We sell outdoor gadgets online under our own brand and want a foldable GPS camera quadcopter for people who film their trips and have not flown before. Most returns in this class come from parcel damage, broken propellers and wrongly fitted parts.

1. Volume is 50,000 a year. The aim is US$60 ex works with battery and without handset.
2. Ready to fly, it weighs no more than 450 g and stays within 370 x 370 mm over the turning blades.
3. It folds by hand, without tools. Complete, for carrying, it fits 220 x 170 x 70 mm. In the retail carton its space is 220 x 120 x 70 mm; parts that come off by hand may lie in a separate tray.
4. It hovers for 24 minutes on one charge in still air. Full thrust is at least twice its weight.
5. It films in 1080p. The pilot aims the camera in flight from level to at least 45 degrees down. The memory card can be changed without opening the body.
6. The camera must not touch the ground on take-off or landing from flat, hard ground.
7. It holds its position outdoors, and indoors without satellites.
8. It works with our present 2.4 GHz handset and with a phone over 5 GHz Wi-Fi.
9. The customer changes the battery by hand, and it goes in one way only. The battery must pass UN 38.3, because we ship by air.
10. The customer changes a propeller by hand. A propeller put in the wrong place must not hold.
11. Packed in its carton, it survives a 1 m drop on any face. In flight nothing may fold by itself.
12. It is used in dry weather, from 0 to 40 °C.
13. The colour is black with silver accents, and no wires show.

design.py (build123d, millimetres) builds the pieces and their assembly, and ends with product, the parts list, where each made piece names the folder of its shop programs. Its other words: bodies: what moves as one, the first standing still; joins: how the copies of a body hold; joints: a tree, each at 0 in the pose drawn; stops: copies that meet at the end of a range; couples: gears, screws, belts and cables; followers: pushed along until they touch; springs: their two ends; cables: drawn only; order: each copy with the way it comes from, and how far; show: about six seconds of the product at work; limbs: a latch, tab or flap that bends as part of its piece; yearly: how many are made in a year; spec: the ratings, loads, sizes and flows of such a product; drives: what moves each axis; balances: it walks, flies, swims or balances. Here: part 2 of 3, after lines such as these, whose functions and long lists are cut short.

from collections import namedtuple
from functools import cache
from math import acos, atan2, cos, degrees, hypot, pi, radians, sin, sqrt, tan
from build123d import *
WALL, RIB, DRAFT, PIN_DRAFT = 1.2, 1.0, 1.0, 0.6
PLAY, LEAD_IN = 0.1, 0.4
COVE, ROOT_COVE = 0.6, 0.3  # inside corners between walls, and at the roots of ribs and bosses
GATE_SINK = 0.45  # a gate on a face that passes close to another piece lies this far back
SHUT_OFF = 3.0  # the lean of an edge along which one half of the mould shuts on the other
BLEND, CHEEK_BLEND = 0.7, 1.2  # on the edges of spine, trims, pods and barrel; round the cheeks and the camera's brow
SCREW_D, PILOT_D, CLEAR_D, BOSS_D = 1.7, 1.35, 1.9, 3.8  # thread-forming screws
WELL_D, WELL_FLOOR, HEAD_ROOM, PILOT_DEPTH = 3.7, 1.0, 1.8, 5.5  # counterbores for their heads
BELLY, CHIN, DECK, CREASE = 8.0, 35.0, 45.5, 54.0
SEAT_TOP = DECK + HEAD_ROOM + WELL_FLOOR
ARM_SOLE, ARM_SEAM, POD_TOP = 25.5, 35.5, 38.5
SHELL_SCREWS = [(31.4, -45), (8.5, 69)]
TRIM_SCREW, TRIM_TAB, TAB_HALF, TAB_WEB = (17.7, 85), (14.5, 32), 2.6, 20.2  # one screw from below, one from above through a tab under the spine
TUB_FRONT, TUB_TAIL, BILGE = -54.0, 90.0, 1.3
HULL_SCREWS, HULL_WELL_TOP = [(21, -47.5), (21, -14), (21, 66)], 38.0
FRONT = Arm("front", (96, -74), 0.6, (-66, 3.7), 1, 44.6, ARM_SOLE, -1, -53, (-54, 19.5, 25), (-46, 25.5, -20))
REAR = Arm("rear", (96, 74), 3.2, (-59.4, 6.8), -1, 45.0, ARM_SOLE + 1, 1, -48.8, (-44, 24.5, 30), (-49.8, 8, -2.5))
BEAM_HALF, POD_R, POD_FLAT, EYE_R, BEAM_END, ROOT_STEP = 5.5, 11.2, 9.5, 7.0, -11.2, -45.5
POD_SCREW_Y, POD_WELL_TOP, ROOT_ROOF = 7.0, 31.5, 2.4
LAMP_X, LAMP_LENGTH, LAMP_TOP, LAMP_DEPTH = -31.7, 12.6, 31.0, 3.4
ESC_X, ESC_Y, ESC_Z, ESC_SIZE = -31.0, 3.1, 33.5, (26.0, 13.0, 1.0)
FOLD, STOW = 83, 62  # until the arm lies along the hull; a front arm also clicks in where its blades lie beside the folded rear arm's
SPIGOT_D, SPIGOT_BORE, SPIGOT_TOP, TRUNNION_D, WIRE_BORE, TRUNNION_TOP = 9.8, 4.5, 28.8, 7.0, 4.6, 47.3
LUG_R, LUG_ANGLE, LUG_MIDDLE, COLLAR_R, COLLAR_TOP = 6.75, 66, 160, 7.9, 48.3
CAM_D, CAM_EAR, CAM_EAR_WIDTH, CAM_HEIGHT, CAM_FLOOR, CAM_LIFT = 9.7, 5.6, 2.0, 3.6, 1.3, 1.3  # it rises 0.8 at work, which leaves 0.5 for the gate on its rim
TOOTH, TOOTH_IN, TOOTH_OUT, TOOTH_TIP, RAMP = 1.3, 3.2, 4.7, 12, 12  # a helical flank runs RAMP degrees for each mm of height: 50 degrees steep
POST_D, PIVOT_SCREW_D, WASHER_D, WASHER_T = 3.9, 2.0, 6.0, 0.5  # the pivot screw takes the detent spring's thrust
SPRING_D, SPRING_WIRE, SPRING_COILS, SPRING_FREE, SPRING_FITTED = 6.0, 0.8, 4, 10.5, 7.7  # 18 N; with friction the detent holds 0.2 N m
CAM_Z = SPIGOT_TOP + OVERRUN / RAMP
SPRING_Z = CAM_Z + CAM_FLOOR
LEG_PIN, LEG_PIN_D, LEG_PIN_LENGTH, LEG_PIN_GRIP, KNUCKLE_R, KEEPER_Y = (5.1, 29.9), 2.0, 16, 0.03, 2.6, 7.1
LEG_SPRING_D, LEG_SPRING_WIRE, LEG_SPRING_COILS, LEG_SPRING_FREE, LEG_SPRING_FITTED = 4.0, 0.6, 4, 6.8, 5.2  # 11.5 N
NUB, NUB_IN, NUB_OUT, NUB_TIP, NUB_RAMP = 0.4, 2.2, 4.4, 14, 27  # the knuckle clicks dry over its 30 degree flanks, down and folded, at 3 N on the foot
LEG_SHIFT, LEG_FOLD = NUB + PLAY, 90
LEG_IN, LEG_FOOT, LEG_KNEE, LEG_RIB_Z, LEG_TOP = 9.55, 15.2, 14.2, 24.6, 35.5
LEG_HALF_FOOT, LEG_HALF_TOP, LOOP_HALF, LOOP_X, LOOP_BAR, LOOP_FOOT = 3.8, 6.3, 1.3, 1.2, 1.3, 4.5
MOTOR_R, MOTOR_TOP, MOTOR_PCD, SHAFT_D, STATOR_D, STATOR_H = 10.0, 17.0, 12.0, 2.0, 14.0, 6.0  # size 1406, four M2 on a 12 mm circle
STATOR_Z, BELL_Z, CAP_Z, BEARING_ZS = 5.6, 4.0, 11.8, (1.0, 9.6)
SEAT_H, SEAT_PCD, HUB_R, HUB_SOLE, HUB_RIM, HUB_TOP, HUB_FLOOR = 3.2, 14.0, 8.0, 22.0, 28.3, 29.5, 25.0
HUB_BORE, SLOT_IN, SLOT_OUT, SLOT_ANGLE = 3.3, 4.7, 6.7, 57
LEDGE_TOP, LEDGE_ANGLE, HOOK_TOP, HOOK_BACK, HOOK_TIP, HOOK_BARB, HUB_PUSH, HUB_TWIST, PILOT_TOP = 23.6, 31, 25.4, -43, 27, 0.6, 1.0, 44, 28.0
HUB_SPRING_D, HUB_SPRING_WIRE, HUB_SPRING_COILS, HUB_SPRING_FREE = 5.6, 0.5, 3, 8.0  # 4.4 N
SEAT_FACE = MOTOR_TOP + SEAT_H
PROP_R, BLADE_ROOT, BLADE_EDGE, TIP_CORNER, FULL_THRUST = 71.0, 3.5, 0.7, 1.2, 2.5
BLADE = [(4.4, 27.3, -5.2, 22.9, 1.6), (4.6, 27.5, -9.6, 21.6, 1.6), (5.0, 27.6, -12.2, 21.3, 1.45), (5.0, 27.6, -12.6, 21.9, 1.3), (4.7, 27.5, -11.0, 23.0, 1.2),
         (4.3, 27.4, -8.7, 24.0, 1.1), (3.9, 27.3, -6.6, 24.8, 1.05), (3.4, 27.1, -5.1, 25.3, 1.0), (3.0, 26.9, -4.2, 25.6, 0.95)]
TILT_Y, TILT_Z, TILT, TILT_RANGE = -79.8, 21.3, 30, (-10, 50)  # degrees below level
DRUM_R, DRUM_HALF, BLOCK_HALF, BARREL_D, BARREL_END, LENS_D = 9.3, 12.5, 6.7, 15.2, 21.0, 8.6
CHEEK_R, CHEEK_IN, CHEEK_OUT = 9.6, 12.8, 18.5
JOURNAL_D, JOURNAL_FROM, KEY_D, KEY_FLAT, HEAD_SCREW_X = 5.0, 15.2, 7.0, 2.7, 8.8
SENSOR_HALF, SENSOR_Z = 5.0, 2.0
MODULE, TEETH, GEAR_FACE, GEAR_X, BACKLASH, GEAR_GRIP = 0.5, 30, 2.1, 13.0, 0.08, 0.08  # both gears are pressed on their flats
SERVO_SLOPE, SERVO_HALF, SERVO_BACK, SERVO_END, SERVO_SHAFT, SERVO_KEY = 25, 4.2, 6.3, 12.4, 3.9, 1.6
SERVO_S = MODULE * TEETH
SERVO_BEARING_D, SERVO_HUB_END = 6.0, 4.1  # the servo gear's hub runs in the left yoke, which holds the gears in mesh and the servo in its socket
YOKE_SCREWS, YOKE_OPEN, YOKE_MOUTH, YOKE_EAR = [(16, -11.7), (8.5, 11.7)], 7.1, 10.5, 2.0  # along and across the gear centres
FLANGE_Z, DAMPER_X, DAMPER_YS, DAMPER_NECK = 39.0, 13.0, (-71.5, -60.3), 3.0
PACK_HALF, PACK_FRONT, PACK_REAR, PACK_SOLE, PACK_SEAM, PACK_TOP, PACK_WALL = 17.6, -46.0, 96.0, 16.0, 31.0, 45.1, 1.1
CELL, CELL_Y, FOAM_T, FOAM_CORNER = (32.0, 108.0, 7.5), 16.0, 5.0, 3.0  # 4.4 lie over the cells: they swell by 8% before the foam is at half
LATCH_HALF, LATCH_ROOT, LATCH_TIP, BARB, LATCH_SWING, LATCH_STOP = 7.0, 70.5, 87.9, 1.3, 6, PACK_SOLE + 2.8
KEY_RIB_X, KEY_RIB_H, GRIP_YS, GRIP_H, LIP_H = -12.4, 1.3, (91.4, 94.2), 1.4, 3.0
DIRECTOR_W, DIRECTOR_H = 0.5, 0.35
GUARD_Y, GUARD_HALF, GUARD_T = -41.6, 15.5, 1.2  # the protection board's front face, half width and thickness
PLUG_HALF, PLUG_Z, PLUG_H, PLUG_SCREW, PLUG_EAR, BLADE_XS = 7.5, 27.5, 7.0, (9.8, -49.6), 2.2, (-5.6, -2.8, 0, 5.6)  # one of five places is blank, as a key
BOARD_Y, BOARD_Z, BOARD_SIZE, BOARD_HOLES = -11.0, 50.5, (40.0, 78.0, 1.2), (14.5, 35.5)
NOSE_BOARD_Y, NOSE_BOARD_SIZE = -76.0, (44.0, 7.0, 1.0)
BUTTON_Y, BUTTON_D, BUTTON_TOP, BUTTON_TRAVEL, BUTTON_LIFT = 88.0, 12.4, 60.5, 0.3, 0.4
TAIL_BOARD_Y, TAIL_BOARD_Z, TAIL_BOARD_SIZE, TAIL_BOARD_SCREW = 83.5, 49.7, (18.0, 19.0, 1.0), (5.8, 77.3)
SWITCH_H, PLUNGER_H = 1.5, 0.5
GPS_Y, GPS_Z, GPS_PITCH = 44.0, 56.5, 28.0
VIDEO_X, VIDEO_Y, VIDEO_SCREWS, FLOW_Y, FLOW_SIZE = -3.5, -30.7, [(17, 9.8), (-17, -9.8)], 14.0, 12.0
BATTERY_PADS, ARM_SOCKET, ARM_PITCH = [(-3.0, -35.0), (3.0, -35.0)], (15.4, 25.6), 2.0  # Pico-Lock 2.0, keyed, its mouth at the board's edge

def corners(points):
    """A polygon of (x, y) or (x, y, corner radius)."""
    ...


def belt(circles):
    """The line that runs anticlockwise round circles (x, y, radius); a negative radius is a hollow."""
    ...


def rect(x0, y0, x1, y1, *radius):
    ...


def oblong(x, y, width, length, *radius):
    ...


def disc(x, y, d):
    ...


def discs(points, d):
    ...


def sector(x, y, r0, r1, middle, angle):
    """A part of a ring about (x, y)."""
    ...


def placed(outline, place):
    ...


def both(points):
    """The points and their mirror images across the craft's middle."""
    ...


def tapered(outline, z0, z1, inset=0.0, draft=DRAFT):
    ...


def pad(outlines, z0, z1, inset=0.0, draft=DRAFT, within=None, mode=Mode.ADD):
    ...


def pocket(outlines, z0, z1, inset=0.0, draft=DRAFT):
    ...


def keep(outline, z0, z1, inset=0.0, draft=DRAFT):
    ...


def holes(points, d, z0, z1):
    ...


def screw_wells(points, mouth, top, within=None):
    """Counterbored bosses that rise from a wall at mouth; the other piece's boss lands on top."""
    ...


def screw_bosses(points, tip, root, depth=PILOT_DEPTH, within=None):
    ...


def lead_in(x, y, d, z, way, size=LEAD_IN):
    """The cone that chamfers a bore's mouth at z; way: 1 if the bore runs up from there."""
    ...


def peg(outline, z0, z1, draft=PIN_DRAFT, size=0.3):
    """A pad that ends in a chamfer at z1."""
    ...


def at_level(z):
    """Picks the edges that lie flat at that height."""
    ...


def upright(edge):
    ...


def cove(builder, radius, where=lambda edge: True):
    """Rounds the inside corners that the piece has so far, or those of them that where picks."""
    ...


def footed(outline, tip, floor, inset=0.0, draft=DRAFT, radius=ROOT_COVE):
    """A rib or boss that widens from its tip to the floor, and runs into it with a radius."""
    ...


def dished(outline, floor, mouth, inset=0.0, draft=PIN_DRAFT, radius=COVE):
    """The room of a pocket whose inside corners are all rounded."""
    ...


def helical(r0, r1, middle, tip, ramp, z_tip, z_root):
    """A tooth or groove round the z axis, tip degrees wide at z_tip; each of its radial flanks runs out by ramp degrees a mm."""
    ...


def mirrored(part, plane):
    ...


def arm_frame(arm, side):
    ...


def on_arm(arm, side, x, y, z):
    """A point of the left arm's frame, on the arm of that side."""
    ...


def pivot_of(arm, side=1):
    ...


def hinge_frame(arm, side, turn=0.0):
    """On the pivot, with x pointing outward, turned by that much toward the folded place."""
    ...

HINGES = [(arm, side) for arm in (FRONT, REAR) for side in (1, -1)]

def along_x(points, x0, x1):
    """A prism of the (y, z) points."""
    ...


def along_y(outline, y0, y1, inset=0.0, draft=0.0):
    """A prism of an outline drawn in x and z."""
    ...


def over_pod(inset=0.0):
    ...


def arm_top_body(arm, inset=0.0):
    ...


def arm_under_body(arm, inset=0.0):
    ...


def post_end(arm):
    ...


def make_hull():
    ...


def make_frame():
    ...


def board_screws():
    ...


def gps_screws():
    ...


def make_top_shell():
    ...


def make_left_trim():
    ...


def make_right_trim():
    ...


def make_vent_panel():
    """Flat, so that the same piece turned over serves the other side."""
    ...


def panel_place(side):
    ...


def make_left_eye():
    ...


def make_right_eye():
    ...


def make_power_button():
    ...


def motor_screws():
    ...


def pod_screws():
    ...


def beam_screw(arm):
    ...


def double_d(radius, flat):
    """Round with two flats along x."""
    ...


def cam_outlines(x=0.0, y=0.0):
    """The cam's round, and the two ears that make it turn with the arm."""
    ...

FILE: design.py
@cache
def arm_top(arm):
    inside, ceiling, (x, z) = arm_top_body(arm, WALL / 2), POD_TOP - WALL, LEG_PIN
    with BuildPart() as top:
        add(arm_top_body(arm))
        add(arm_top_body(arm, WALL), mode=Mode.SUBTRACT)
        if arm is REAR:  # under its wide bevel
            cove(top, COVE, at_level(arm.top - WALL))
        # against knocks: a thicker roof at the root, and cheeks across the step whose tabs locate the undercover
        pad(rect(-80, -20, ROOT_STEP, 20), arm.top - ROOT_ROOF, arm.top, draft=-DRAFT, within=inside)
        cove(top, COVE, at_level(arm.top - ROOT_ROOF))
        for s in (1, -1):
            pad(oblong(BEAM_END - 0.4, s * 4.05, 9, 1.9), ARM_SEAM, arm.top, draft=-PIN_DRAFT, within=inside - over_pod())
            pad(oblong(BEAM_END - 0.4, s * 3.7, 8.6, RIB), ARM_SEAM + 0.2, ARM_SEAM - 2.5, draft=PIN_DRAFT)
        cove(top, COVE, lambda edge: edge.center().X > 0)
        # thrust ring, hollow trunnion and stop lug
        pad(disc(*arm.pivot, 2 * LUG_R + 0.1), arm.top - 0.3, DECK - 0.3)
        peg(disc(*arm.pivot, TRUNNION_D), arm.top, TRUNNION_TOP, draft=0)
        pad(sector(*arm.pivot, 3.12, LUG_R, LUG_MIDDLE - arm.heading - arm.fold * FOLD / 2, LUG_ANGLE), arm.top, COLLAR_TOP, draft=PIN_DRAFT)
        pocket(disc(*arm.pivot, WIRE_BORE), TRUNNION_TOP + 0.1, ARM_SEAM, draft=-DRAFT)
        # motor seat, bosses, keepers of the leg's pin and of the driver board
        holes(motor_screws(), 2.2, ceiling - 1, POD_TOP + 1)
        holes([(0, 0)], 5, ceiling - 1, POD_TOP + 1)
        screw_bosses(pod_screws(), POD_WELL_TOP, ceiling + 0.3, ceiling - POD_WELL_TOP)
        screw_bosses([beam_screw(arm)], ARM_SEAM, arm.top - 0.5, arm.top - WALL - ARM_SEAM)
        cove(top, ROOT_COVE, lambda edge: any(abs(hypot(edge.center().X - u, edge.center().Y - v) - BOSS_D / 2) < 0.2 for u, v in (*pod_screws(), beam_screw(arm))))
        pad([oblong(x - 0.1, s * KEEPER_Y, 1.6, WALL) for s in (1, -1)], z + (LEG_PIN_D + PLAY) / 2, ceiling + 0.3, draft=-PIN_DRAFT)
        pad(oblong(ESC_X, 0, RIB, 2 * BEAM_HALF), ESC_Z + ESC_SIZE[1] / 2 + PLAY, arm.top, draft=-PIN_DRAFT, within=inside)
    return top.part


def loop_slot():
    return tapered(rect(LEG_PIN[0] - LEG_PIN[1] + LOOP_FOOT - 0.5, -LOOP_HALF, 15, LOOP_HALF + LEG_SHIFT, 1), ARM_SOLE - 1, ARM_SEAM + 1, draft=-PIN_DRAFT)


def loop_mouth():
    """Behind the leg's bar the slot widens upward through the pod's end wall."""
    return tapered(rect(POD_FLAT - WALL - 0.4, -LOOP_HALF, POD_FLAT, LOOP_HALF + LEG_SHIFT), ARM_SOLE + WALL, ARM_SEAM + 1, draft=-SHUT_OFF)


def leg_nub():
    """Under the pin, on the side of the slot that the spring presses the knuckle against."""
    return helical(NUB_IN, NUB_OUT, -90, NUB_TIP, NUB_RAMP, LOOP_HALF - NUB, LOOP_HALF + 0.2).moved(Pos(LEG_PIN[0], 0, LEG_PIN[1]) * Rot(90, 0, 0))


def cradle(d, y0, y1):
    """A trough along the leg's pin, open upward."""
    (x, z), r = LEG_PIN, d / 2
    return along_y(corners([(x - r, z - r, r - 0.01), (x + r, z - r, r - 0.01), (x + r + 0.1, ARM_SEAM + 1), (x - r - 0.1, ARM_SEAM + 1)]), y0, y1)


def lamp_notch(arm):
    return tapered(oblong(LAMP_X, arm.lamp * BEAM_HALF, LAMP_LENGTH + 0.1, 2 * LAMP_DEPTH + 0.1), LAMP_TOP, ARM_SOLE - 1, draft=-PIN_DRAFT)


@cache
def arm_under(arm):
    inside, (x, z), chamber = arm_under_body(arm, WALL / 2), LEG_PIN, CAM_Z + CAM_HEIGHT + CAM_LIFT
    (length, height, thick), reach = ESC_SIZE, (LEG_PIN_LENGTH + LEG_SHIFT + PLAY) / 2
    with BuildPart() as under:
        add(arm_under_body(arm))
        add(arm_under_body(arm, WALL), mode=Mode.SUBTRACT)
        cove(under, COVE, lambda edge: edge.center().X > ROOT_STEP + 2 * WALL)
        if arm.root_sole > ARM_SOLE:
            cove(under, COVE, at_level(arm.root_sole + WALL))
        # the cup that runs on the hull's spigot, and holds cam and spring
        pad(disc(*arm.pivot, 2 * EYE_R - 1.4), arm.root_sole + 0.5, chamber + WALL, draft=PIN_DRAFT)
        pad(cam_outlines(*arm.pivot)[1], arm.root_sole + 0.5, chamber + WALL, -WALL - 2 * PLAY, PIN_DRAFT, within=inside)
        pad(disc(*arm.pivot, SPRING_D + 2.8), chamber, SPRING_Z + SPRING_FITTED + WALL)
        pocket(cam_outlines(*arm.pivot), chamber, ARM_SOLE - 1, -PLAY, -PIN_DRAFT)
        pocket(disc(*arm.pivot, SPRING_D + 0.3), SPRING_Z + SPRING_FITTED, chamber - 0.5, draft=-DRAFT)
        add(lead_in(*arm.pivot, CAM_D + 3 * PLAY, arm.root_sole, 1), mode=Mode.SUBTRACT)
        # a post through spring, cam and spigot, which keeps the arm upright until its pivot screw draws it down
        pad(disc(*arm.pivot, POST_D), post_end(arm), SPRING_Z + SPRING_FITTED + 0.3, draft=-PIN_DRAFT)
        holes([arm.pivot], 0.8 * PIVOT_SCREW_D, post_end(arm), post_end(arm) + 6.1)
        # screw wells, guides of the driver board and the cradle of the leg's pin
        pad([oblong(0, y * 1.25, 4.4, 4) for _, y in pod_screws()], POD_WELL_TOP - 0.5, ARM_SOLE + 0.5, draft=-PIN_DRAFT, within=inside)
        screw_wells(pod_screws(), ARM_SOLE, POD_WELL_TOP)
        screw_wells([beam_screw(arm)], arm.root_sole, ARM_SEAM)
        guides = [oblong(ESC_X + along, -arm.lamp * (ESC_Y + 0.3), wide, 5) for along, wide in ((-length / 2, 2.2), (length / 2 + 0.7, RIB))]
        pad(guides, ESC_Z, ARM_SOLE + 0.5, draft=-PIN_DRAFT, within=inside)
        pad(oblong(ESC_X + 9, 0, 3.6, 2 * BEAM_HALF), ESC_Z - height / 2 + 0.7, ARM_SOLE + 0.5, draft=-PIN_DRAFT, within=inside)  # a sill that ties the leg slot's end
        pocket(oblong(ESC_X, -arm.lamp * (ESC_Y - thick / 2), length + 0.15, thick + 0.15), ESC_Z - height / 2, ARM_SEAM, draft=-PIN_DRAFT)
        saddles = [rect(x - KNUCKLE_R, y - WALL / 2, POD_FLAT, y + WALL / 2) for y in (-KEEPER_Y, -LOOP_HALF - WALL / 2, KEEPER_Y)]
        pad(saddles, z + LEG_SPRING_D / 2, ARM_SOLE + 0.5, draft=-PIN_DRAFT, within=inside)
        pad(rect(x - KNUCKLE_R + 0.3, -KEEPER_Y, x - KNUCKLE_R + 0.3 + RIB, -LOOP_HALF - 0.5), z + LEG_PIN_D / 2, ARM_SOLE + 0.5, draft=-PIN_DRAFT)  # it backs the saddle against the spring
        add(cradle(LEG_PIN_D + PLAY, -reach, reach), mode=Mode.SUBTRACT)
        add(cradle(LEG_SPRING_D + 2 * PLAY, 0, LOOP_HALF + LEG_SPRING_FITTED), mode=Mode.SUBTRACT)
        pocket(oblong(ESC_X - 3.5, 0, 12, 1.6, 0.7), ARM_SOLE - 1, ARM_SOLE + 2, draft=0)  # air for the driver
        pocket(oblong(arm.pivot[0] - EYE_R, arm.pivot[1], 2 * GATE_SINK, 2 * EYE_R), ARM_SEAM, ARM_SOLE - 1, draft=-PIN_DRAFT)  # a flat for the gate, toward the hull
        # the slot that the leg's loop folds into, and the lamp's notch
        add([loop_slot(), loop_mouth(), lamp_notch(arm)], mode=Mode.SUBTRACT)
        add(leg_nub() & arm_under_body(arm))
    return under.part


def make_front_left_arm():
    return arm_top(FRONT)


@cache
def make_front_right_arm():
    return mirrored(arm_top(FRONT), Plane.XZ)


def make_rear_left_arm():
    return arm_top(REAR)


@cache
def make_rear_right_arm():
    return mirrored(arm_top(REAR), Plane.XZ)


def make_front_left_undercover():
    return arm_under(FRONT)


@cache
def make_front_right_undercover():
    return mirrored(arm_under(FRONT), Plane.XZ)


def make_rear_left_undercover():
    return arm_under(REAR)


@cache
def make_rear_right_undercover():
    return mirrored(arm_under(REAR), Plane.XZ)


def lens_hollow():
    return tapered(rect(-LAMP_LENGTH / 2, 0, LAMP_LENGTH / 2, BEAM_HALF), LAMP_TOP + 1, ARM_SOLE + WALL, WALL - PLAY, SHUT_OFF)


@cache
def make_lamp_lens():
    """The corner of the arm's side and sole; its window faces +y."""
    outline = rect(-LAMP_LENGTH / 2, BEAM_HALF - LAMP_DEPTH, LAMP_LENGTH / 2, BEAM_HALF - 0.08)
    with BuildPart() as lens:
        pad(outline, LAMP_TOP - 0.02, ARM_SOLE, draft=PIN_DRAFT)
        add(lens_hollow(), mode=Mode.SUBTRACT)
    return lens.part


@cache
def make_hinge_cam():
    with BuildPart() as cam:
        for outline in cam_outlines():
            peg(outline, 0, CAM_HEIGHT, size=LEAD_IN)
        for a in (0, 180):
            pad(sector(0, 0, TOOTH_IN, TOOTH_OUT, a, 60), PLAY, -TOOTH - 1, within=helical(1.5, CAM_D, a, TOOTH_TIP, RAMP, -TOOTH, PLAY))
        pocket(disc(0, 0, SPRING_D + 0.2), CAM_FLOOR, CAM_HEIGHT + 1, draft=-DRAFT)
        pocket(disc(0, 0, POST_D + 0.5), -TOOTH - 1, CAM_HEIGHT, draft=-PIN_DRAFT)
    return cam.part


def coil(d, wire, length):
    """The room that a coil spring takes up."""
    with BuildPart() as spring:
        with BuildSketch():
            Circle(d / 2)
            Circle(d / 2 - wire, mode=Mode.SUBTRACT)
        extrude(amount=length)
    return spring.part


@cache
def make_hinge_spring():
    return coil(SPRING_D, SPRING_WIRE, SPRING_FITTED)


@cache
def make_leg_spring():  # presses the leg's knuckle onto the nub
    return coil(LEG_SPRING_D, LEG_SPRING_WIRE, LEG_SPRING_FITTED)


@cache
def make_leg():
    """Drawn lying down: x outward, y up, z across the arm."""
    x, z = LEG_PIN
    bar = [(LEG_IN, 0, 0.5), (LEG_FOOT, 0, 0.5), (LEG_KNEE, LEG_RIB_Z), (LEG_KNEE + 0.2, LEG_TOP - 3, 1), (LEG_IN + 1, LEG_TOP), (LEG_IN, LEG_TOP)]
    loop = [(LEG_IN + 0.5, LOOP_FOOT), (LEG_IN + 0.5, z + KNUCKLE_R), (x - KNUCKLE_R, z + KNUCKLE_R, KNUCKLE_R), (LOOP_X, z - 3.2, 2), (LOOP_X, 13, 3)]
    eye = [(LEG_IN + 0.02, 6.9), (LEG_IN + 0.02, z - NUB_OUT + PLAY), (LOOP_X + LOOP_BAR, z - NUB_OUT + PLAY, 0.6), (LOOP_X + LOOP_BAR, 13.5, 1.8)]
    lower = [(LEG_IN, 0), (LEG_FOOT, 0), (LEG_KNEE, LEG_RIB_Z + RIB / 2), (LEG_IN, LEG_RIB_Z + RIB / 2)]
    upper = [(LEG_IN, LEG_RIB_Z - RIB / 2), (LEG_KNEE, LEG_RIB_Z - RIB / 2), (LEG_KNEE + 0.2, LEG_TOP - 3), (LEG_IN, LEG_TOP + 0.6)]
    with BuildPart() as leg:
        pad(corners(bar), 0, LEG_HALF_TOP, draft=PIN_DRAFT)
        add(along_x([(-1, -1), (-1, LEG_HALF_FOOT - 0.1), (LEG_RIB_Z, LEG_HALF_TOP - 0.1), (40, LEG_HALF_TOP - 0.1), (40, -1)], 0, 20), mode=Mode.INTERSECT)
        with BuildPart():
            pad(corners(loop), 0, LOOP_HALF)
            pocket(corners(eye), 0, LOOP_HALF + 1, draft=-DRAFT)
        pocket([corners(lower), corners(upper)], WALL / 2, LEG_HALF_TOP + 1, RIB + 0.12, draft=-PIN_DRAFT)
        cove(leg, COVE, lambda edge: edge.center().X > LEG_IN + RIB)
        for a in (-90, LEG_FOLD - 90):  # the grooves that take the nub, down and folded
            add(helical(NUB_IN - 0.2, LEG_IN - x + 0.05, a, NUB_TIP - 2 * NUB_RAMP * PLAY + 0.6, NUB_RAMP, LOOP_HALF - LEG_SHIFT, LOOP_HALF + PLAY).moved(Pos(x, z)), mode=Mode.SUBTRACT)
        mirror(about=Plane.XY)
        holes([LEG_PIN], LEG_PIN_D - LEG_PIN_GRIP, -2, 2)  # the pin is pressed in, and turns and slides in the undercover's cradles
    return leg.part


# Propellers

def blade_line(row, k):
    """The kth of seven points along the chord, from the leading edge: y, camber z, half thickness."""
    lead_y, lead_z, trail_y, trail_z, thick = row
    t, full = ((0, 0), (0.07, 0.62), (0.2, 0.95), (0.4, 1), (0.62, 0.88), (0.84, 0.55), (1, 0))[k]
    arch = 0.16 * (lead_y - trail_y) * t * (1 - t)
    return lead_y + t * (trail_y - lead_y), lead_z + t * (trail_z - lead_z) + arch, (BLADE_EDGE + (thick - BLADE_EDGE) * full) / 2


def blade_stations():
    return [(BLADE_ROOT + k * (PROP_R - BLADE_ROOT) / (len(BLADE) - 1), [blade_line(row, j) for j in range(7)]) for k, row in enumerate(BLADE)]


def opposite(start, end, inset=0.0, r0=SLOT_IN, r1=SLOT_OUT):
    """Two sectors of the bayonet's ring, half a turn apart."""
    return [sector(0, 0, r0 + inset, r1 - inset, a + (start + end) / 2, end - start) for a in (0, 180)]


def crown_slots():
    """The mould reaches through them to form the ledges; the end toward the hook's entry leans."""
    half, rise = SLOT_ANGLE / 2, HUB_TOP - LEDGE_TOP
    lean, flare = degrees(rise * tan(radians(SHUT_OFF)) / SLOT_IN), rise * tan(radians(PIN_DRAFT))
    return [Solid.make_loft([foot(0).moved(Pos(0, 0, LEDGE_TOP)), mouth(-flare).moved(Pos(0, 0, HUB_TOP))], True) for foot, mouth in zip(opposite(lean - half, half), opposite(-half, half))]


def under_hooks():
    """The room under each hook's barb, and under its nose."""
    throat = LEDGE_ANGLE / 2 + 0.3
    barbs = [tapered(outline, LEDGE_TOP - HOOK_BARB, HOOK_TOP, draft=-PIN_DRAFT) for outline in opposite(throat, 2 * HOOK_TIP, -1)]
    return [tapered(outline, LEDGE_TOP, MOTOR_TOP - 1, draft=-SHUT_OFF) - barb for outline, barb in zip(opposite(-throat, HOOK_TIP, 0.15), barbs)]


@cache
def make_propeller_a():
    """Turns anticlockwise, seen from above."""
    sections = []
    for r, line in blade_stations():
        back, face = ([Vector(r, y, z + s * half) for y, z, half in line] for s in (1, -1))
        steps = [(line[0][0] - y) / (line[0][0] - line[-1][0]) for y, _, _ in line]
        sections.append(Face(Wire([Edge.make_spline(back, parameters=steps), Edge.make_line(back[-1], face[-1]), Edge.make_spline(face, parameters=steps), Edge.make_line(face[0], back[0])])))
    with BuildPart() as blade:
        loft(sections)
        lead_y, _, trail_y, *_ = BLADE[-1]
        keep(corners([(0, -30), (PROP_R - 20, -30), (PROP_R - 4, trail_y - 0.6), (PROP_R - PLAY, trail_y + 0.2, TIP_CORNER), (PROP_R - PLAY, lead_y - PLAY, TIP_CORNER), (PROP_R - 4, lead_y + 0.5), (0, 30)]), HUB_SOLE - 2, HUB_TOP, draft=0)
    with BuildPart() as prop:
        with BuildSketch(Plane.XZ):
            with BuildLine():
                Polyline((SLOT_IN - 0.4, HUB_TOP), (0, HUB_TOP), (0, HUB_SOLE), (HUB_R, HUB_SOLE), (HUB_R - 0.07, HUB_RIM), (HUB_R - 0.5, HUB_RIM + 0.35))
                RadiusArc((HUB_R - 0.5, HUB_RIM + 0.35), (SLOT_IN - 0.4, HUB_TOP), -9)
            make_face()
        revolve(axis=Axis.Z)
        with PolarLocations(0, 2):
            add(blade.part)
        # room for a hook to enter and swing, and for its barb beyond the ledge; the rest is cored
        entry, rib = HOOK_BACK - HUB_TWIST - 1.5, SLOT_ANGLE / 2 - 0.2
        for start, end in ((entry, -LEDGE_ANGLE / 2), (LEDGE_ANGLE / 2, rib), (rib + 11, entry + 169)):
            pocket(opposite(start, end), HUB_SOLE - 0.2, HUB_RIM - 0.7, draft=PIN_DRAFT)
        add(crown_slots(), mode=Mode.SUBTRACT)
        pocket(disc(0, 0, HUB_SPRING_D + 0.5), HUB_FLOOR, HUB_SOLE - 1, draft=-PIN_DRAFT)
        holes([(0, 0)], HUB_BORE, HUB_SOLE, HUB_TOP)
        add(lead_in(0, 0, HUB_BORE, HUB_TOP, -1, 1), mode=Mode.SUBTRACT)
    return prop.part


@cache
def make_propeller_b():
    return mirrored(make_propeller_a(), Plane.XZ)


def seat_screws():
    return [(0, SEAT_PCD / 2), (0, -SEAT_PCD / 2)]


@cache
def make_propeller_seat_a():
    """The hooks' posts drive the ledges, thrust lifts the ledges behind the barbs, and a propeller of the other hand finds no hold."""
    with BuildPart() as seat:
        pad(disc(0, 0, 2 * MOTOR_R), MOTOR_TOP, SEAT_FACE)
        chamfer(seat.edges().sort_by(Axis.Z)[-1], 0.4)
        for start, end in ((-65, HOOK_BACK + 3), (-LEDGE_ANGLE / 2 - 6, 65)):  # cored
            pocket(opposite(start, end, r0=3.4, r1=MOTOR_R - WALL), MOTOR_TOP - 1, SEAT_FACE - WALL)
        # the collar that grips the spring, the shoulder that stops the push, the hub's pilot and the hooks
        peg(disc(0, 0, HUB_SPRING_D - 2 * HUB_SPRING_WIRE + 0.08), SEAT_FACE - 0.2, SEAT_FACE + 1.4, draft=0)
        pad(disc(0, 0, HUB_SPRING_D - 2 * HUB_SPRING_WIRE - 0.4), SEAT_FACE, HUB_FLOOR - HUB_PUSH, draft=PIN_DRAFT)
        peg(disc(0, 0, HUB_BORE - PLAY), SEAT_FACE, PILOT_TOP, draft=0, size=0.5)
        for hook in opposite(HOOK_BACK, HOOK_TIP, 0.15):
            peg(hook, SEAT_FACE - 0.2, HOOK_TOP)
        for room in under_hooks():
            add(room, mode=Mode.SUBTRACT)
        holes([(0, 0)], 4.12, MOTOR_TOP - 1, MOTOR_TOP + 1.4)
        holes(seat_screws(), 1.8, MOTOR_TOP - 1, SEAT_FACE)
        holes(seat_screws(), 3.5, SEAT_FACE - 0.7, SEAT_FACE + 1)
    return seat.part


@cache
def make_propeller_seat_b():
    return mirrored(make_propeller_seat_a(), Plane.XZ)


@cache
def make_propeller_spring():  # holds the hub up behind the barbs
    return coil(HUB_SPRING_D, HUB_SPRING_WIRE, HUB_FLOOR - SEAT_FACE)


# Camera; the head is drawn with the lens along z, the yoke with the tilt axis along z

def drum(radius, half):
    return Solid.make_cylinder(radius, 2 * half, Plane((-half, 0, 0), x_dir=(0, 0, -1), z_dir=(1, 0, 0)))


@cache
def head_body(way, inset=0.0):
    """The front (1) or back (-1) of the head, or with an inset the room in it."""
    with BuildPart() as skin:
        add(drum(DRUM_R - inset, DRUM_HALF + 1))
        keep(rect(-DRUM_HALF, -12, DRUM_HALF, 12), -way * inset, way * 12, inset)
        if way > 0:
            with BuildPart() as brow:
                pad(rect(-BLOCK_HALF, -BARREL_D / 2 + 1.5, BLOCK_HALF, DRUM_R + 0.2, 1.5), -inset, DRUM_R + 0.3 - inset, inset)
                if not inset:
                    fillet(brow.faces().sort_by(Axis.Z)[-1].edges(), CHEEK_BLEND)
            pad(disc(0, 0, BARREL_D + 0.4), -inset, BARREL_END - inset, inset)
            if not inset:
                fillet(skin.edges().sort_by(Axis.Z)[-1], BLEND)
    return skin.part


@cache
def head_half(way):
    reach = CHEEK_OUT - WALL - 0.15
    with BuildPart() as journals:  # the gear's key and the two journals
        add(drum(JOURNAL_D / 2, reach))
        add(tapered(placed(double_d(KEY_D / 2, KEY_FLAT), Rot(0, 0, 90)), 0, JOURNAL_FROM, draft=0).moved(Rot(0, 90, 0)))
        add(drum(KEY_D / 2, JOURNAL_FROM / 2).moved(Pos(-JOURNAL_FROM / 2, 0, 0)))
        keep(rect(-30, -12, reach - GATE_SINK, 12), 0, way * 12, draft=0)  # the left journal stops short, and takes the gate
    with BuildPart() as head:
        add([head_body(way), journals.part])
        add(head_body(way, WALL), mode=Mode.SUBTRACT)
        cove(head, COVE, lambda edge: abs(abs(edge.center().X) - DRUM_HALF + WALL) < 0.3 or at_level(BARREL_END - WALL)(edge))
    return head.part


def lens_hole():
    return tapered(disc(0, 0, LENS_D), BARREL_END - WALL, BARREL_END + 1, draft=-10)


def ribbon_notch():
    return tapered(oblong(0, -DRUM_R, 6, 4), -1, 1.5, -PLAY, SHUT_OFF)


@cache
def make_camera_front():
    with BuildPart() as front:
        add(head_half(1))
        pad([oblong(s * (HEAD_SCREW_X + 1.8), 0, 2.4, 3) for s in (1, -1)], 0.3, DRUM_R, draft=-PIN_DRAFT, within=head_body(1, WALL / 2))
        screw_bosses(both([(HEAD_SCREW_X, 0)]), 0, DRUM_R, within=head_body(1, WALL / 2))
        add(lens_hole(), mode=Mode.SUBTRACT)
        add(ribbon_notch(), mode=Mode.SUBTRACT)
    return front.part


@cache
def make_camera_back():
    spots, inside = both([(HEAD_SCREW_X, 0)]), head_body(-1, WALL / 2)
    with BuildPart() as back:
        add(head_half(-1))
        # two ribs, notched to hold the sensor board square
        pad([oblong(s * 3.6, 0, RIB, 2 * SENSOR_HALF + 2.2) for s in (1, -1)], SENSOR_Z + 1.2, -DRUM_R, draft=-PIN_DRAFT, within=drum(DRUM_R - WALL / 2, DRUM_HALF))
        cove(back, ROOT_COVE, lambda edge: abs(edge.center().X) < HEAD_SCREW_X)
        pocket(oblong(0, 0, 10, 2 * SENSOR_HALF + 0.12), SENSOR_Z - 0.15, SENSOR_Z + 2, draft=-PIN_DRAFT)
        pad(discs(spots, WELL_D + 2 * RIB), 0, -DRUM_R, draft=-PIN_DRAFT, within=inside)
        pocket(discs(spots, WELL_D), -WELL_FLOOR, -DRUM_R - 1, draft=-PIN_DRAFT)
        holes(spots, CLEAR_D, -2, 1)
    return back.part


def geared(s, v):
    """A point of the yoke, along and across the line from tilt axis to servo axis."""
    a = radians(SERVO_SLOPE)
    return (s * cos(a) - v * sin(a), s * sin(a) + v * cos(a))


def yoke_outline():
    return belt([(0, 0, CHEEK_R + 0.1), (*geared(SERVO_S, 0), CHEEK_R + 0.1)])


def sloped(outline):
    return placed(outline, Rot(0, 0, SERVO_SLOPE))


def servo_outline():
    return sloped(rect(SERVO_S - SERVO_HALF, -SERVO_HALF, SERVO_S + SERVO_BACK, SERVO_HALF))


def yoke_mouth(way):
    return tapered(sloped(rect(-12, -YOKE_MOUTH, YOKE_OPEN, YOKE_MOUTH)), -way, way * CHEEK_IN, draft=SHUT_OFF)


def servo_notch():
    return tapered(sloped(rect(SERVO_S + 5, -1.3, SERVO_S + 12, 1.3)), 1, -3.5, -PLAY, SHUT_OFF)

@cache
def yoke_half(way):
    inner, web, level = CHEEK_OUT - WALL, geared(SERVO_S, 0), FLANGE_Z - TILT_Z
    spots = [geared(*p) for p in YOKE_SCREWS]
    with BuildPart() as yoke:
        pad(yoke_outline(), 0, way * (CHEEK_OUT - 0.7), draft=PIN_DRAFT)
        pad(yoke_outline(), way * (CHEEK_OUT - 0.7), way * CHEEK_OUT, 0.45, draft=35)
        # the flange that hangs on the dampers, and ears for its screws
        pad(rect(web[0] - 0.9, web[1] + 8, web[0] + 0.9, level + 0.6), 0, way * (DAMPER_X + 3.5), draft=PIN_DRAFT)
        pad(rect(DAMPER_YS[0] - TILT_Y - 3.4, level - 0.13, DAMPER_YS[1] - TILT_Y + 3.4, level + WALL + 0.13), 0, way * (DAMPER_X + 3.5), draft=PIN_DRAFT)
        cove(yoke, COVE, upright)
        pad([belt([(*geared(s, v), 2.7), (*geared(s, v * 0.7), 2.7)]) for s, v in YOKE_SCREWS], 0, way * (YOKE_EAR if way > 0 else 6))
        for y in DAMPER_YS:
            slot = belt([(y - TILT_Y, way * DAMPER_X, DAMPER_NECK / 2), (y - TILT_Y, way * (DAMPER_X + 6), DAMPER_NECK / 2 + 0.15)])
            add(along_y(slot, level - 0.5, level + 2), mode=Mode.SUBTRACT)
        pocket(yoke_outline(), -way, way * inner, WALL - 0.05, PIN_DRAFT)
        # the journal's bearing
        pad(disc(0, 0, JOURNAL_D + 2.4), way * (inner + 0.2), way * (JOURNAL_FROM + PLAY))
        if way > 0:  # the bearing of the servo gear's hub
            pad(disc(*web, SERVO_BEARING_D + 2 * WALL), inner + 0.2, JOURNAL_FROM + PLAY)
        cove(yoke, COVE, at_level(way * inner))
        add(yoke_mouth(way), mode=Mode.SUBTRACT)
        holes([(0, 0)], JOURNAL_D + 0.15, way * CHEEK_IN, way * inner)
        holes(spots, CLEAR_D if way > 0 else PILOT_D, -7, 7)
        if way > 0:
            holes([web], SERVO_BEARING_D, CHEEK_IN, inner)
            add(lead_in(*web, SERVO_BEARING_D, JOURNAL_FROM + PLAY, 1, 0.3), mode=Mode.SUBTRACT)
        else:  # the servo's socket and the way for its lead
            add(footed(servo_outline(), -1, -inner, -WALL, PIN_DRAFT) & tapered(yoke_outline(), 0, -CHEEK_OUT, WALL / 2))
            add(dished(servo_outline(), -inner, 0, -0.06), mode=Mode.SUBTRACT)
            add(servo_notch(), mode=Mode.SUBTRACT)
    return yoke.part


def make_left_yoke():
    return yoke_half(1)


def make_right_yoke():
    return yoke_half(-1)


def involute_teeth():
    pitch = MODULE * TEETH / 2
    base, root, tip, edges = pitch * cos(radians(20)), pitch - 1.25 * MODULE, pitch + MODULE, []
    roll = lambda r: tan(acos(base / r)) - acos(base / r)
    half = lambda r: (pi * MODULE / 2 - BACKLASH / 2) / (2 * pitch) + roll(pitch) - roll(max(r, base))
    spot = lambda r, a: Vector(r * cos(a), r * sin(a))
    for k in range(TEETH):
        middle, step = 2 * pi * k / TEETH, 2 * pi / TEETH
        rising, falling = ([spot(r, middle + s * half(r)) for r in (root, pitch, tip)] for s in (-1, 1))
        edges += [Edge.make_three_point_arc(*rising), Edge.make_line(rising[-1], falling[-1]), Edge.make_three_point_arc(*falling[::-1]),
                  Edge.make_line(falling[0], spot(root, middle + step - half(root)))]
    return Face(Wire(edges))


@cache
def make_tilt_gear():
    with BuildPart() as gear:
        extrude(involute_teeth(), amount=GEAR_FACE)
        pocket(double_d(KEY_D / 2, KEY_FLAT), -1, GEAR_FACE + 1, GEAR_GRIP / 2, draft=0)
        pocket(double_d(KEY_D / 2, KEY_FLAT), -PLAY, LEAD_IN, -LEAD_IN, draft=45)
    return gear.part


def servo_key():
    return double_d(SERVO_SHAFT / 2, SERVO_SHAFT / 2 - 0.4)


@cache
def make_servo_gear():
    with BuildPart() as gear:
        extrude(involute_teeth(), amount=GEAR_FACE)
        peg(disc(0, 0, SERVO_BEARING_D - 0.15), GEAR_FACE, SERVO_HUB_END)
        pocket(disc(0, 0, WELL_D), SERVO_KEY + WELL_FLOOR, SERVO_HUB_END + 1, draft=-PIN_DRAFT)
        pocket(servo_key(), -1, SERVO_KEY, GEAR_GRIP / 2, draft=0)
        pocket(servo_key(), -PLAY, 0.3, -0.3, draft=45)
        holes([(0, 0)], CLEAR_D, 0, SERVO_KEY + WELL_FLOOR)
    return gear.part


# Battery

def pack_outline():
    return rect(-PACK_HALF, PACK_FRONT, PACK_HALF, PACK_REAR, 2)


def socket_notch(way):
    return tapered(rect(-PLUG_HALF, PACK_FRONT - 1, PLUG_HALF, PACK_FRONT + 2), PACK_SEAM + way * (PLUG_H / 2 + PLAY), PACK_SEAM - way, -PLAY / 2, -SHUT_OFF)


def pack_half(end):
    """The case from its seam to its floor or roof."""
    way = 1 if end > PACK_SEAM else -1
    with BuildPart() as case:
        pad(pack_outline(), PACK_SEAM, end)
        fillet(case.faces().sort_by(Axis.Z)[-1 if way > 0 else 0].edges(), 0.8)
        pocket(pack_outline(), PACK_SEAM - way, end - way * PACK_WALL, PACK_WALL)
        cove(case, COVE)
        # ribs behind the cells, and the slots that hold the protection board and stop the cells in front
        pad([oblong(s * (PACK_HALF - 4.4), CELL_Y + CELL[1] / 2 + 0.8, 7.6, RIB) for s in (1, -1)], PACK_SEAM + way * 4, end - way * 0.5, draft=-PIN_DRAFT)
        pad([rect(s * (GUARD_HALF - 2), GUARD_Y - WALL, s * (PACK_HALF - 0.8), CELL_Y - CELL[1] / 2 - 0.4) for s in (1, -1)], PACK_SEAM + way * 2, end - way * 0.5, draft=-PIN_DRAFT)
        cove(case, ROOT_COVE, lambda edge: upright(edge) or at_level(end - way * PACK_WALL)(edge) or way * (edge.center().Z - PACK_SEAM) > 5)
        pocket(rect(-GUARD_HALF, GUARD_Y, GUARD_HALF, GUARD_Y + GUARD_T), end - way * PACK_WALL, PACK_SEAM, -PLAY / 2, -PIN_DRAFT)
        # ribs for finger and thumb
        pad([rect(s * (PACK_HALF - 0.8), y - WALL / 2, s * (PACK_HALF + GRIP_H), y + WALL / 2, 0.3) for s in (1, -1) for y in GRIP_YS], PACK_SEAM, end - way * 1.5, draft=PIN_DRAFT)
        add(socket_notch(way), mode=Mode.SUBTRACT)
    return case.part


def energy_director():
    """The ridge on the tray's rim, which the ultrasound melts into the lid."""
    foot, slope = (PACK_WALL - DIRECTOR_W) / 2, 30
    with BuildPart() as ridge:
        pad(pack_outline(), PACK_SEAM, PACK_SEAM + DIRECTOR_H, foot, slope)
        pocket(pack_outline(), PACK_SEAM, PACK_SEAM + DIRECTOR_H, foot + DIRECTOR_W, -slope)
        add(socket_notch(1), mode=Mode.SUBTRACT)
    return ridge.part


@cache
def make_battery_tray():
    with BuildPart() as tray:
        add([pack_half(PACK_SOLE), energy_director()])
        # the latch: a tongue cut free in the floor, with a barb behind the hull's sill
        slot = [(LATCH_HALF, LATCH_ROOT), (LATCH_HALF + 1.1, LATCH_ROOT), (LATCH_HALF + 1.1, LATCH_TIP + 1.3)]
        pocket(corners([*both(slot), (-LATCH_HALF, LATCH_TIP + 0.2), (LATCH_HALF, LATCH_TIP + 0.2)]), PACK_SOLE - 1, PACK_SOLE + 2, draft=0)
        add(along_x([(LATCH_TIP - 4.6, PACK_SOLE + 0.1), (LATCH_TIP - 0.8, PACK_SOLE - BARB), (LATCH_TIP + 0.2, PACK_SOLE - BARB), (LATCH_TIP + 0.2, PACK_SOLE + 0.1)], -LATCH_HALF, LATCH_HALF))
        # the key rib, which strikes the deck if the pack is upside down, and a lip to draw it by
        pad(rect(KEY_RIB_X - WALL / 2, PACK_FRONT + 1.5, KEY_RIB_X + WALL / 2, TUB_TAIL, 0.5), PACK_SOLE + 0.2, PACK_SOLE - KEY_RIB_H)
        pad(oblong(0, GRIP_YS[-1], 20, WALL, 0.5), PACK_SOLE + 0.2, PACK_SOLE - LIP_H)
        cove(tray, ROOT_COVE, lambda edge: at_level(PACK_SOLE)(edge) and (edge.center().Y > TUB_TAIL or edge.center().X < KEY_RIB_X + WALL))
        # tabs that locate the lid for welding
        spots = [(s, y) for s in (1, -1) for y in (CELL_Y + CELL[1] / 2 + 6, TUB_TAIL - 3)]
        pad([oblong(s * (PACK_HALF - PACK_WALL - 0.68), y, RIB, 4) for s, y in spots], PACK_SEAM - 0.2, PACK_SEAM + 2)
        pad([oblong(s * (PACK_HALF - PACK_WALL - 0.4), y, 1.6, 4.04) for s, y in spots], PACK_SEAM - 0.1, PACK_SOLE + 0.6, draft=-PIN_DRAFT)
    return tray.part


@cache
def make_battery_lid():
    with BuildPart() as lid:
        add(pack_half(PACK_TOP))
        # a post that stops the latch before a finger can overbend it
        pad([oblong(0, LATCH_TIP - 4, 6, RIB), oblong(0, LATCH_TIP - 4, RIB, 4)], LATCH_STOP, PACK_TOP - 0.5, draft=-PIN_DRAFT)
        cove(lid, ROOT_COVE, lambda edge: abs(edge.center().X) < LATCH_HALF and edge.center().Y > LATCH_ROOT)
    return lid.part


@cache
def make_cell_foam():
    with BuildPart() as foam:
        with BuildSketch():
            RectangleRounded(CELL[0] - 4, CELL[1] - 8, FOAM_CORNER)
        extrude(amount=FOAM_T)
    return foam.part


# Bare boards

def bare_board(size, spots=()):
    with BuildPart() as board:
        with BuildSketch():
            RectangleRounded(*size[:2], 1)
            if spots:
                with Locations(*spots):
                    Circle(1.1, mode=Mode.SUBTRACT)
        extrude(amount=size[2])
    return board.part


def flight_board_holes():
    return [(x, y - BOARD_Y) for x, y in board_screws()]


def tail_board_holes():
    return [(x, y - TAIL_BOARD_Y) for x, y in both([TAIL_BOARD_SCREW])]


def arm_socket(arm, side):
    return side * ARM_SOCKET[0], -arm.fold * ARM_SOCKET[1]


def arm_poles(arm, side):
    """Where plus, minus and signal enter the arm's socket on the flight board."""
    return [(side * BOARD_SIZE[0] / 2, arm_socket(arm, side)[1] + side * (n - 1.5) * ARM_PITCH) for n in range(3)]


@cache
def make_flight_board():
    return bare_board(BOARD_SIZE, flight_board_holes())


@cache
def make_driver_board():
    return bare_board(ESC_SIZE)


@cache
def make_nose_lamp_board():
    return bare_board(NOSE_BOARD_SIZE)


@cache
def make_button_board():
    return bare_board(TAIL_BOARD_SIZE, tail_board_holes())


# Bought parts

@cache
def make_screw(d, length, head, high, point):
    with BuildPart() as screw:
        with BuildSketch(Plane.XZ):
            Polygon((0, -length), (0.2 if point > 1 else d * 0.38, -length), (d / 2, point - length), (d / 2, 0), (head / 2, 0), (head / 2, high * 0.55), (head * 0.33, high), (0, high), align=None)
        revolve(axis=Axis.Z)
        with BuildSketch(Plane.XY.offset(high)):
            Rectangle(head * 0.55, 0.45)
            Rectangle(0.45, head * 0.55)
        extrude(amount=-high * 0.55, mode=Mode.SUBTRACT)
    return screw.part


def make_tapping_screw(length):
    return make_screw(SCREW_D, length, 3.2, 1.41, 1.36)


def turned(*profile):
    """A solid of revolution from (radius, z) points."""
    with BuildPart() as part:
        with BuildSketch(Plane.XZ):
            Polygon(*profile, align=None)
        revolve(axis=Axis.Z)
    return part.part


def ring(bore, d, z0, z1):
    return turned((bore / 2, z0), (d / 2, z0), (d / 2, z1), (bore / 2, z1))


def block(x0, y0, z0, x1, y1, z1):
    return Solid.make_box(x1 - x0, y1 - y0, z1 - z0, Plane((x0, y0, z0)))


def plate(width, length, z0, z1):
    with BuildPart() as part:
        with BuildSketch(Plane.XY.offset(z0)):
            Rectangle(width, length)
        extrude(amount=z1 - z0)
    return part.part


@cache
def make_motor_base():
    with BuildPart() as base:
        with BuildSketch():
            with PolarLocations(0, 2, 45, 180):
                Rectangle(2 * MOTOR_R + 1, 4.4)
            Circle(MOTOR_R, mode=Mode.INTERSECT)
        extrude(amount=3.7)
        add([ring(17.6, 2 * MOTOR_R + 0.2, 2.3, 3.7), ring(5, 6.4, 0, BEARING_ZS[1] + 2.5)])
        holes([(0, 0)], 5, -1, 5)
        holes(motor_screws(), 2, -1, 5)
    return base.part


@cache
def make_motor_stator():
    with BuildPart() as stator:
        with BuildSketch(Plane.XY.offset(STATOR_Z)):
            Circle(STATOR_D / 2)
            Circle(STATOR_D / 2 - 0.5, mode=Mode.SUBTRACT)
            with PolarLocations(STATOR_D / 2, 9, 20):
                Rectangle(2, 1, mode=Mode.SUBTRACT)
            with PolarLocations(5.2, 9):
                Rectangle(3, 1.2)
            Circle(4)
            Circle(3.2, mode=Mode.SUBTRACT)
        extrude(amount=STATOR_H)
    return stator.part


@cache
def make_motor_winding():
    with BuildPart() as winding:
        with PolarLocations(0, 9):
            add(block(4.15, -1.4, STATOR_Z - 1.1, 6.3, 1.4, STATOR_Z + STATOR_H + 1.1))
            add(block(4, -0.6, STATOR_Z, 7, 0.6, STATOR_Z + STATOR_H), mode=Mode.SUBTRACT)
        add(ring(8, 9.2, STATOR_Z - 1, STATOR_Z - 0.2))
    return winding.part


@cache
def make_motor_bearing():  # MR52, 2 x 5 x 2.5
    return ring(SHAFT_D + 0.04, 5, 0, 2.5)


@cache
def make_motor_bell():
    r = MOTOR_R
    with BuildPart() as bell:
        add(turned((0, 0.1), (1, 0.1), (1, 0.45), (0.75, 0.45), (0.75, 0.9), (1, 0.9), (1, 12.2), (1.6, 12.2), (2.4, 13.6), (8.8, 13.6), (8.8, CAP_Z), (r - 0.2, CAP_Z), (r, CAP_Z + 0.2),
                   (r, MOTOR_TOP - 0.2), (r - 0.2, MOTOR_TOP), (2, MOTOR_TOP), (2, MOTOR_TOP + 1.2), (0, MOTOR_TOP + 1.2)))
        pocket([sector(0, 0, 4, 8.4, a, 110) for a in (0, 180)], 13, MOTOR_TOP + 1, draft=0)
        holes(seat_screws(), 1.6, 13, MOTOR_TOP + 1)
    return bell.part


@cache
def make_motor_ring():
    return turned((8.7, BELL_Z), (MOTOR_R, BELL_Z), (MOTOR_R, CAP_Z - 0.2), (MOTOR_R - 0.2, CAP_Z), (8.7, CAP_Z))


@cache
def make_motor_magnets():
    with BuildPart() as magnets:
        add(ring(STATOR_D + 0.5, 17.4, STATOR_Z - 0.2, STATOR_Z + STATOR_H + 0.1))
        with PolarLocations(0, 12):
            add(block(6, -0.35, 4, 8.5, 0.35, 13), mode=Mode.SUBTRACT)
    return magnets.part


@cache
def make_motor_clip():
    return ring(1.5, 3.6, 0.48, 0.88)


@cache
def make_leg_pin():
    r, end = LEG_PIN_D / 2, LEG_PIN_LENGTH
    return turned((0, 0), (r - 0.15, 0), (r, 0.15), (r, end - 0.15), (r - 0.15, end), (0, end))


@cache
def make_hinge_grommet():
    bore, stem = 1.8, WIRE_BORE / 2 + 0.15
    return turned((bore, -2.2), (stem, -2.2), (stem, 0), (3.1, 0), (3.1, 0.7), (2.3, 0.7), (bore, 0.2))


@cache
def make_camera_module():
    seat = BARREL_END - WALL
    with BuildPart() as module:
        add(turned((0, 3), (4, 3), (4, seat - 3), (5, seat - 3), (5, seat), (4.25, seat), (4.25, seat + 0.6), (3.6, seat + 0.6), (3.6, seat - 1), (0, seat - 1)))
        add([block(-6.7, -SENSOR_HALF, SENSOR_Z, 6.7, SENSOR_HALF, SENSOR_Z + 1), block(-4.4, -4.4, 3, 4.4, 4.4, 6.4)])
    return module.part


@cache
def make_lens_glass():
    seat = BARREL_END - WALL
    with BuildPart() as glass:
        with BuildSketch(Plane.XZ):
            with BuildLine():
                Polyline((0, seat + 0.7), (0, seat - 1), (3.6, seat - 1), (3.6, seat))
                RadiusArc((3.6, seat), (0, seat + 0.7), -9.6)
            make_face()
        revolve(axis=Axis.Z)
    return glass.part


@cache
def make_servo_case():
    with BuildPart() as case:
        pad(servo_outline(), WALL - CHEEK_OUT, SERVO_END, draft=0)
        fillet(case.edges() - case.edges().filter_by(at_level(SERVO_END)), COVE)
        holes([geared(SERVO_S, 0)], SERVO_SHAFT + 0.1, SERVO_END - 4, SERVO_END)
    return case.part


@cache
def make_servo_shaft():
    with BuildPart() as shaft:
        pad(disc(0, 0, SERVO_SHAFT), SERVO_END - 3.9, GEAR_X, draft=0)
        pad(servo_key(), GEAR_X, GEAR_X + SERVO_KEY, draft=0)
        holes([(0, 0)], PILOT_D, GEAR_X + SERVO_KEY - 4.6, GEAR_X + SERVO_KEY)
    return shaft.part


@cache
def make_damper():
    neck, top = DAMPER_NECK / 2, DECK - FLANGE_Z
    return turned((0.7, -1.3), (1.5, -1.3), (2.3, -0.2), (neck, -0.1), (neck, WALL + 0.1), (2.6, WALL + 0.15), (3.1, 2.8), (3.1, top - 1.5), (2.6, top), (neck, top), (neck, top + WALL), (2.3, top + WALL), (1.5, top + 2.4),
                  (0.7, top + 2.4), (0.7, top - 0.8), (2, top - 1.7), (2, 3), (0.7, 2.1))


@cache
def make_cell():
    with BuildPart() as cell:
        Box(*CELL, align=(Align.CENTER, Align.CENTER, Align.MIN))
        fillet(cell.edges().filter_by(Axis.Y), 2)
    return cell.part


@cache
def make_protection_board():  # with the pack's socket
    half, y, floor = PLUG_H / 2, PACK_FRONT + PACK_WALL + 0.3, PACK_SOLE + PACK_WALL
    with BuildPart() as board:
        add([block(-PLUG_HALF, PACK_FRONT, PACK_SEAM - half, PLUG_HALF, GUARD_Y, PACK_SEAM + half), block(-PLUG_HALF - 2, y, PACK_SEAM - half, PLUG_HALF + 2, GUARD_Y, PACK_SEAM + half),
             block(-GUARD_HALF, GUARD_Y, floor, GUARD_HALF, GUARD_Y + GUARD_T, PACK_TOP - PACK_WALL - PLAY)])
        add([block(x - 2.5, GUARD_Y - 1, z, x + 2.5, GUARD_Y, z + 5) for x in (-7, 0, 7) for z in (floor + 2, floor + 19.5)])
        for x in BLADE_XS:  # slots with flared mouths
            slot = oblong(x, PACK_SEAM, 0.9, 4.6)
            add([along_y(slot, PACK_FRONT, GUARD_Y), along_y(slot, PACK_FRONT, PACK_FRONT + 0.5, -0.5, 45)], mode=Mode.SUBTRACT)
    return board.part


@cache
def make_battery_plug():
    x, y = PLUG_SCREW
    with BuildPart() as plug:
        add([block(-PLUG_HALF, y - 2.4, PLUG_Z, PLUG_HALF, PACK_FRONT, PLUG_Z + PLUG_H), block(-x - PLUG_EAR, y - 2.4, PLUG_Z, x + PLUG_EAR, y + 2.4, PLUG_Z + 1.4)])
        tip = [(PACK_FRONT, 2), (PACK_FRONT + 3.4, 2), (PACK_FRONT + 4, 1.4)]  # chamfered blades
        add([along_x([(v, PACK_SEAM + h) for v, h in tip] + [(v, PACK_SEAM - h) for v, h in tip[::-1]], b - 0.4, b + 0.4) for b in BLADE_XS])
        holes(both([PLUG_SCREW]), CLEAR_D, PLUG_Z, PLUG_Z + 2)
    return plug.part


@cache
def make_gps_board():
    with BuildPart() as gps:
        add(bare_board((22, GPS_PITCH + 6, 1), [(0, y - GPS_Y) for _, y in gps_screws()]))
        add([block(-8, -7, -2.2, 8, 8, 0), block(-4, -11, -2.8, 4, -7.5, 0)])
    return gps.part


@cache
def make_gps_patch():  # 18 x 18 x 4
    return plate(18, 18, 1, 5)


@cache
def make_video_board():
    with BuildPart() as video:
        add(block(-20.5, -13, 1, 20.5, 13, 1.8))
        pad(discs(VIDEO_SCREWS, 4), 0, 4.2, draft=0)
        add([block(-20.5, -6.5, 1.8, -6.5, 6.5, 3.4), block(-2, -5, 1.8, 8, 5, 3), block(-14, 8.5, 1.8, -10, 12.5, 3.4)])
        add(block(-VIDEO_X - 4, -13, -0.5, -VIDEO_X + 4, -9.5, 1))  # the ribbon's socket, on the underside
        holes(VIDEO_SCREWS, 1.6, -1, 5)
    return video.part


@cache
def make_heat_spreader():
    return plate(24, 18, -0.4, 1)


@cache
def make_flow_module():
    with BuildPart() as flow:
        add(block(-FLOW_SIZE / 2, -FLOW_SIZE / 2, 0, FLOW_SIZE / 2, FLOW_SIZE / 2, 3.8))
        add(turned((0, -0.6), (2, -0.6), (2.2, -1), (2.85, -1), (2.85, 0), (0, 0)))
    return flow.part


@cache
def make_antenna():
    return plate(5, 28, 0, 0.5)


@cache
def make_switch_body():
    with BuildPart() as body:
        add(block(-2.6, -2.6, 0, 2.6, 2.6, SWITCH_H))
        holes([(0, 0)], 2.1, SWITCH_H - 0.6, SWITCH_H)
    return body.part


@cache
def make_switch_plunger():
    return turned((0, SWITCH_H - 0.6 + BUTTON_TRAVEL), (1, SWITCH_H - 0.6 + BUTTON_TRAVEL), (1, SWITCH_H + PLUNGER_H), (0, SWITCH_H + PLUNGER_H))


# Places

PROP_ANGLES = {(FRONT, 1): -132, (FRONT, -1): -57, (REAR, 1): -52, (REAR, -1): -124}
FLIP = Rot(180, 0, 0)
YOKE = Pos(0, TILT_Y, TILT_Z) * Location(Plane.YZ)
HEAD = Pos(0, TILT_Y, TILT_Z) * Rot(90 + TILT, 0, 0)
SERVO_AXIS = YOKE * Pos(*geared(SERVO_S, 0))
SERVO_PHASE = 2 * SERVO_SLOPE + 180 - (TILT + 90) + 180 / TEETH  # a gap faces the tilt gear's tooth
SWITCH = Pos(0, BUTTON_Y, TAIL_BOARD_Z + TAIL_BOARD_SIZE[2])
VIDEO = Pos(VIDEO_X, VIDEO_Y, BELLY + HEAD_ROOM + WELL_FLOOR)


def stator_frame(arm, side):
    return arm_frame(arm, side) * Pos(0, 0, POD_TOP)


def rotor_frame(arm, side):
    return Pos(side * arm.motor[0], arm.motor[1], POD_TOP) * Rot(0, 0, PROP_ANGLES[arm, side])


def driver_frame(arm, side):
    way = arm.lamp * side
    return arm_frame(arm, side) * Location(Plane((ESC_X, -way * ESC_Y, ESC_Z), x_dir=(1, 0, 0), z_dir=(0, way, 0)))


def from_below(points, z):
    return [Pos(x, y, z) * FLIP for x, y in points]


if __name__ == "__main__":
    screw, long_screw, pivot_screw = make_tapping_screw(5), make_tapping_screw(6), make_screw(PIVOT_SCREW_D, 6, 3.8, 1.66, 1.6)
    m2_screw, small_screw = make_screw(2, 4, 4, 1.6, 0.24), make_screw(1.6, 5, 3.2, 1.3, 0.19)
    assembly = Compound(children=[
        Location() * make_hull(),  # Hull-1
        Location() * make_frame(),  # Frame-1
        Location() * make_top_shell(),  # Top shell-1
        Location() * make_left_trim(),  # Left trim-1
        Location() * make_right_trim(),  # Right trim-1
        *[panel_place(side) * make_vent_panel() for side in (1, -1)],  # Vent panel
        Location() * make_left_eye(),  # Left eye-1
        Location() * make_right_eye(),  # Right eye-1
        Pos(0, BUTTON_Y, CREASE) * make_power_button(),  # Power button-1
        *[place * long_screw for place in from_below(both(HULL_SCREWS), HULL_WELL_TOP - WELL_FLOOR)],  # Hull screw
        *[place * long_screw for place in from_below(both(SHELL_SCREWS), SEAT_TOP - WELL_FLOOR)],  # Shell screw
        *[place * screw for place in from_below(both([TRIM_SCREW]), SEAT_TOP - WELL_FLOOR)],  # Trim screw
        *[Pos(x, y, BOARD_Z + WALL) * screw for x, y in both([TRIM_TAB])],  # Tab screw
        arm_frame(FRONT, 1) * make_front_left_arm(),  # Front left arm-1
        arm_frame(FRONT, -1) * make_front_right_arm(),  # Front right arm-1
        arm_frame(REAR, 1) * make_rear_left_arm(),  # Rear left arm-1
        arm_frame(REAR, -1) * make_rear_right_arm(),  # Rear right arm-1
        arm_frame(FRONT, 1) * make_front_left_undercover(),  # Front left undercover-1
        arm_frame(FRONT, -1) * make_front_right_undercover(),  # Front right undercover-1
        arm_frame(REAR, 1) * make_rear_left_undercover(),  # Rear left undercover-1
        arm_frame(REAR, -1) * make_rear_right_undercover(),  # Rear right undercover-1
        *[arm_frame(*h) * place * screw for h in HINGES for place in from_below(pod_screws(), POD_WELL_TOP - WELL_FLOOR)],  # Pod screw
        *[Pos(on_arm(*h, *beam_screw(h[0]), ARM_SEAM - WELL_FLOOR)) * FLIP * long_screw for h in HINGES],  # Arm screw
        *[arm_frame(arm, side) * Pos(LAMP_X, 0) * Rot(0, 0, 90 - 90 * arm.lamp * side) * make_lamp_lens() for arm, side in HINGES],  # Lamp lens
        *[driver_frame(*h) * make_driver_board() for h in HINGES],  # Driver board
        *[hinge_frame(*h) * Pos(0, 0, CAM_Z) * make_hinge_cam() for h in HINGES],  # Hinge cam
        *[hinge_frame(*h) * Pos(0, 0, SPRING_Z) * make_hinge_spring() for h in HINGES],  # Hinge spring
        *[Pos(*pivot_of(*h), post_end(h[0])) * FLIP * ring(2.7, WASHER_D, 0, WASHER_T) for h in HINGES],  # Pivot washer
        *[Pos(*pivot_of(*h), post_end(h[0]) - WASHER_T) * FLIP * pivot_screw for h in HINGES],  # Pivot screw
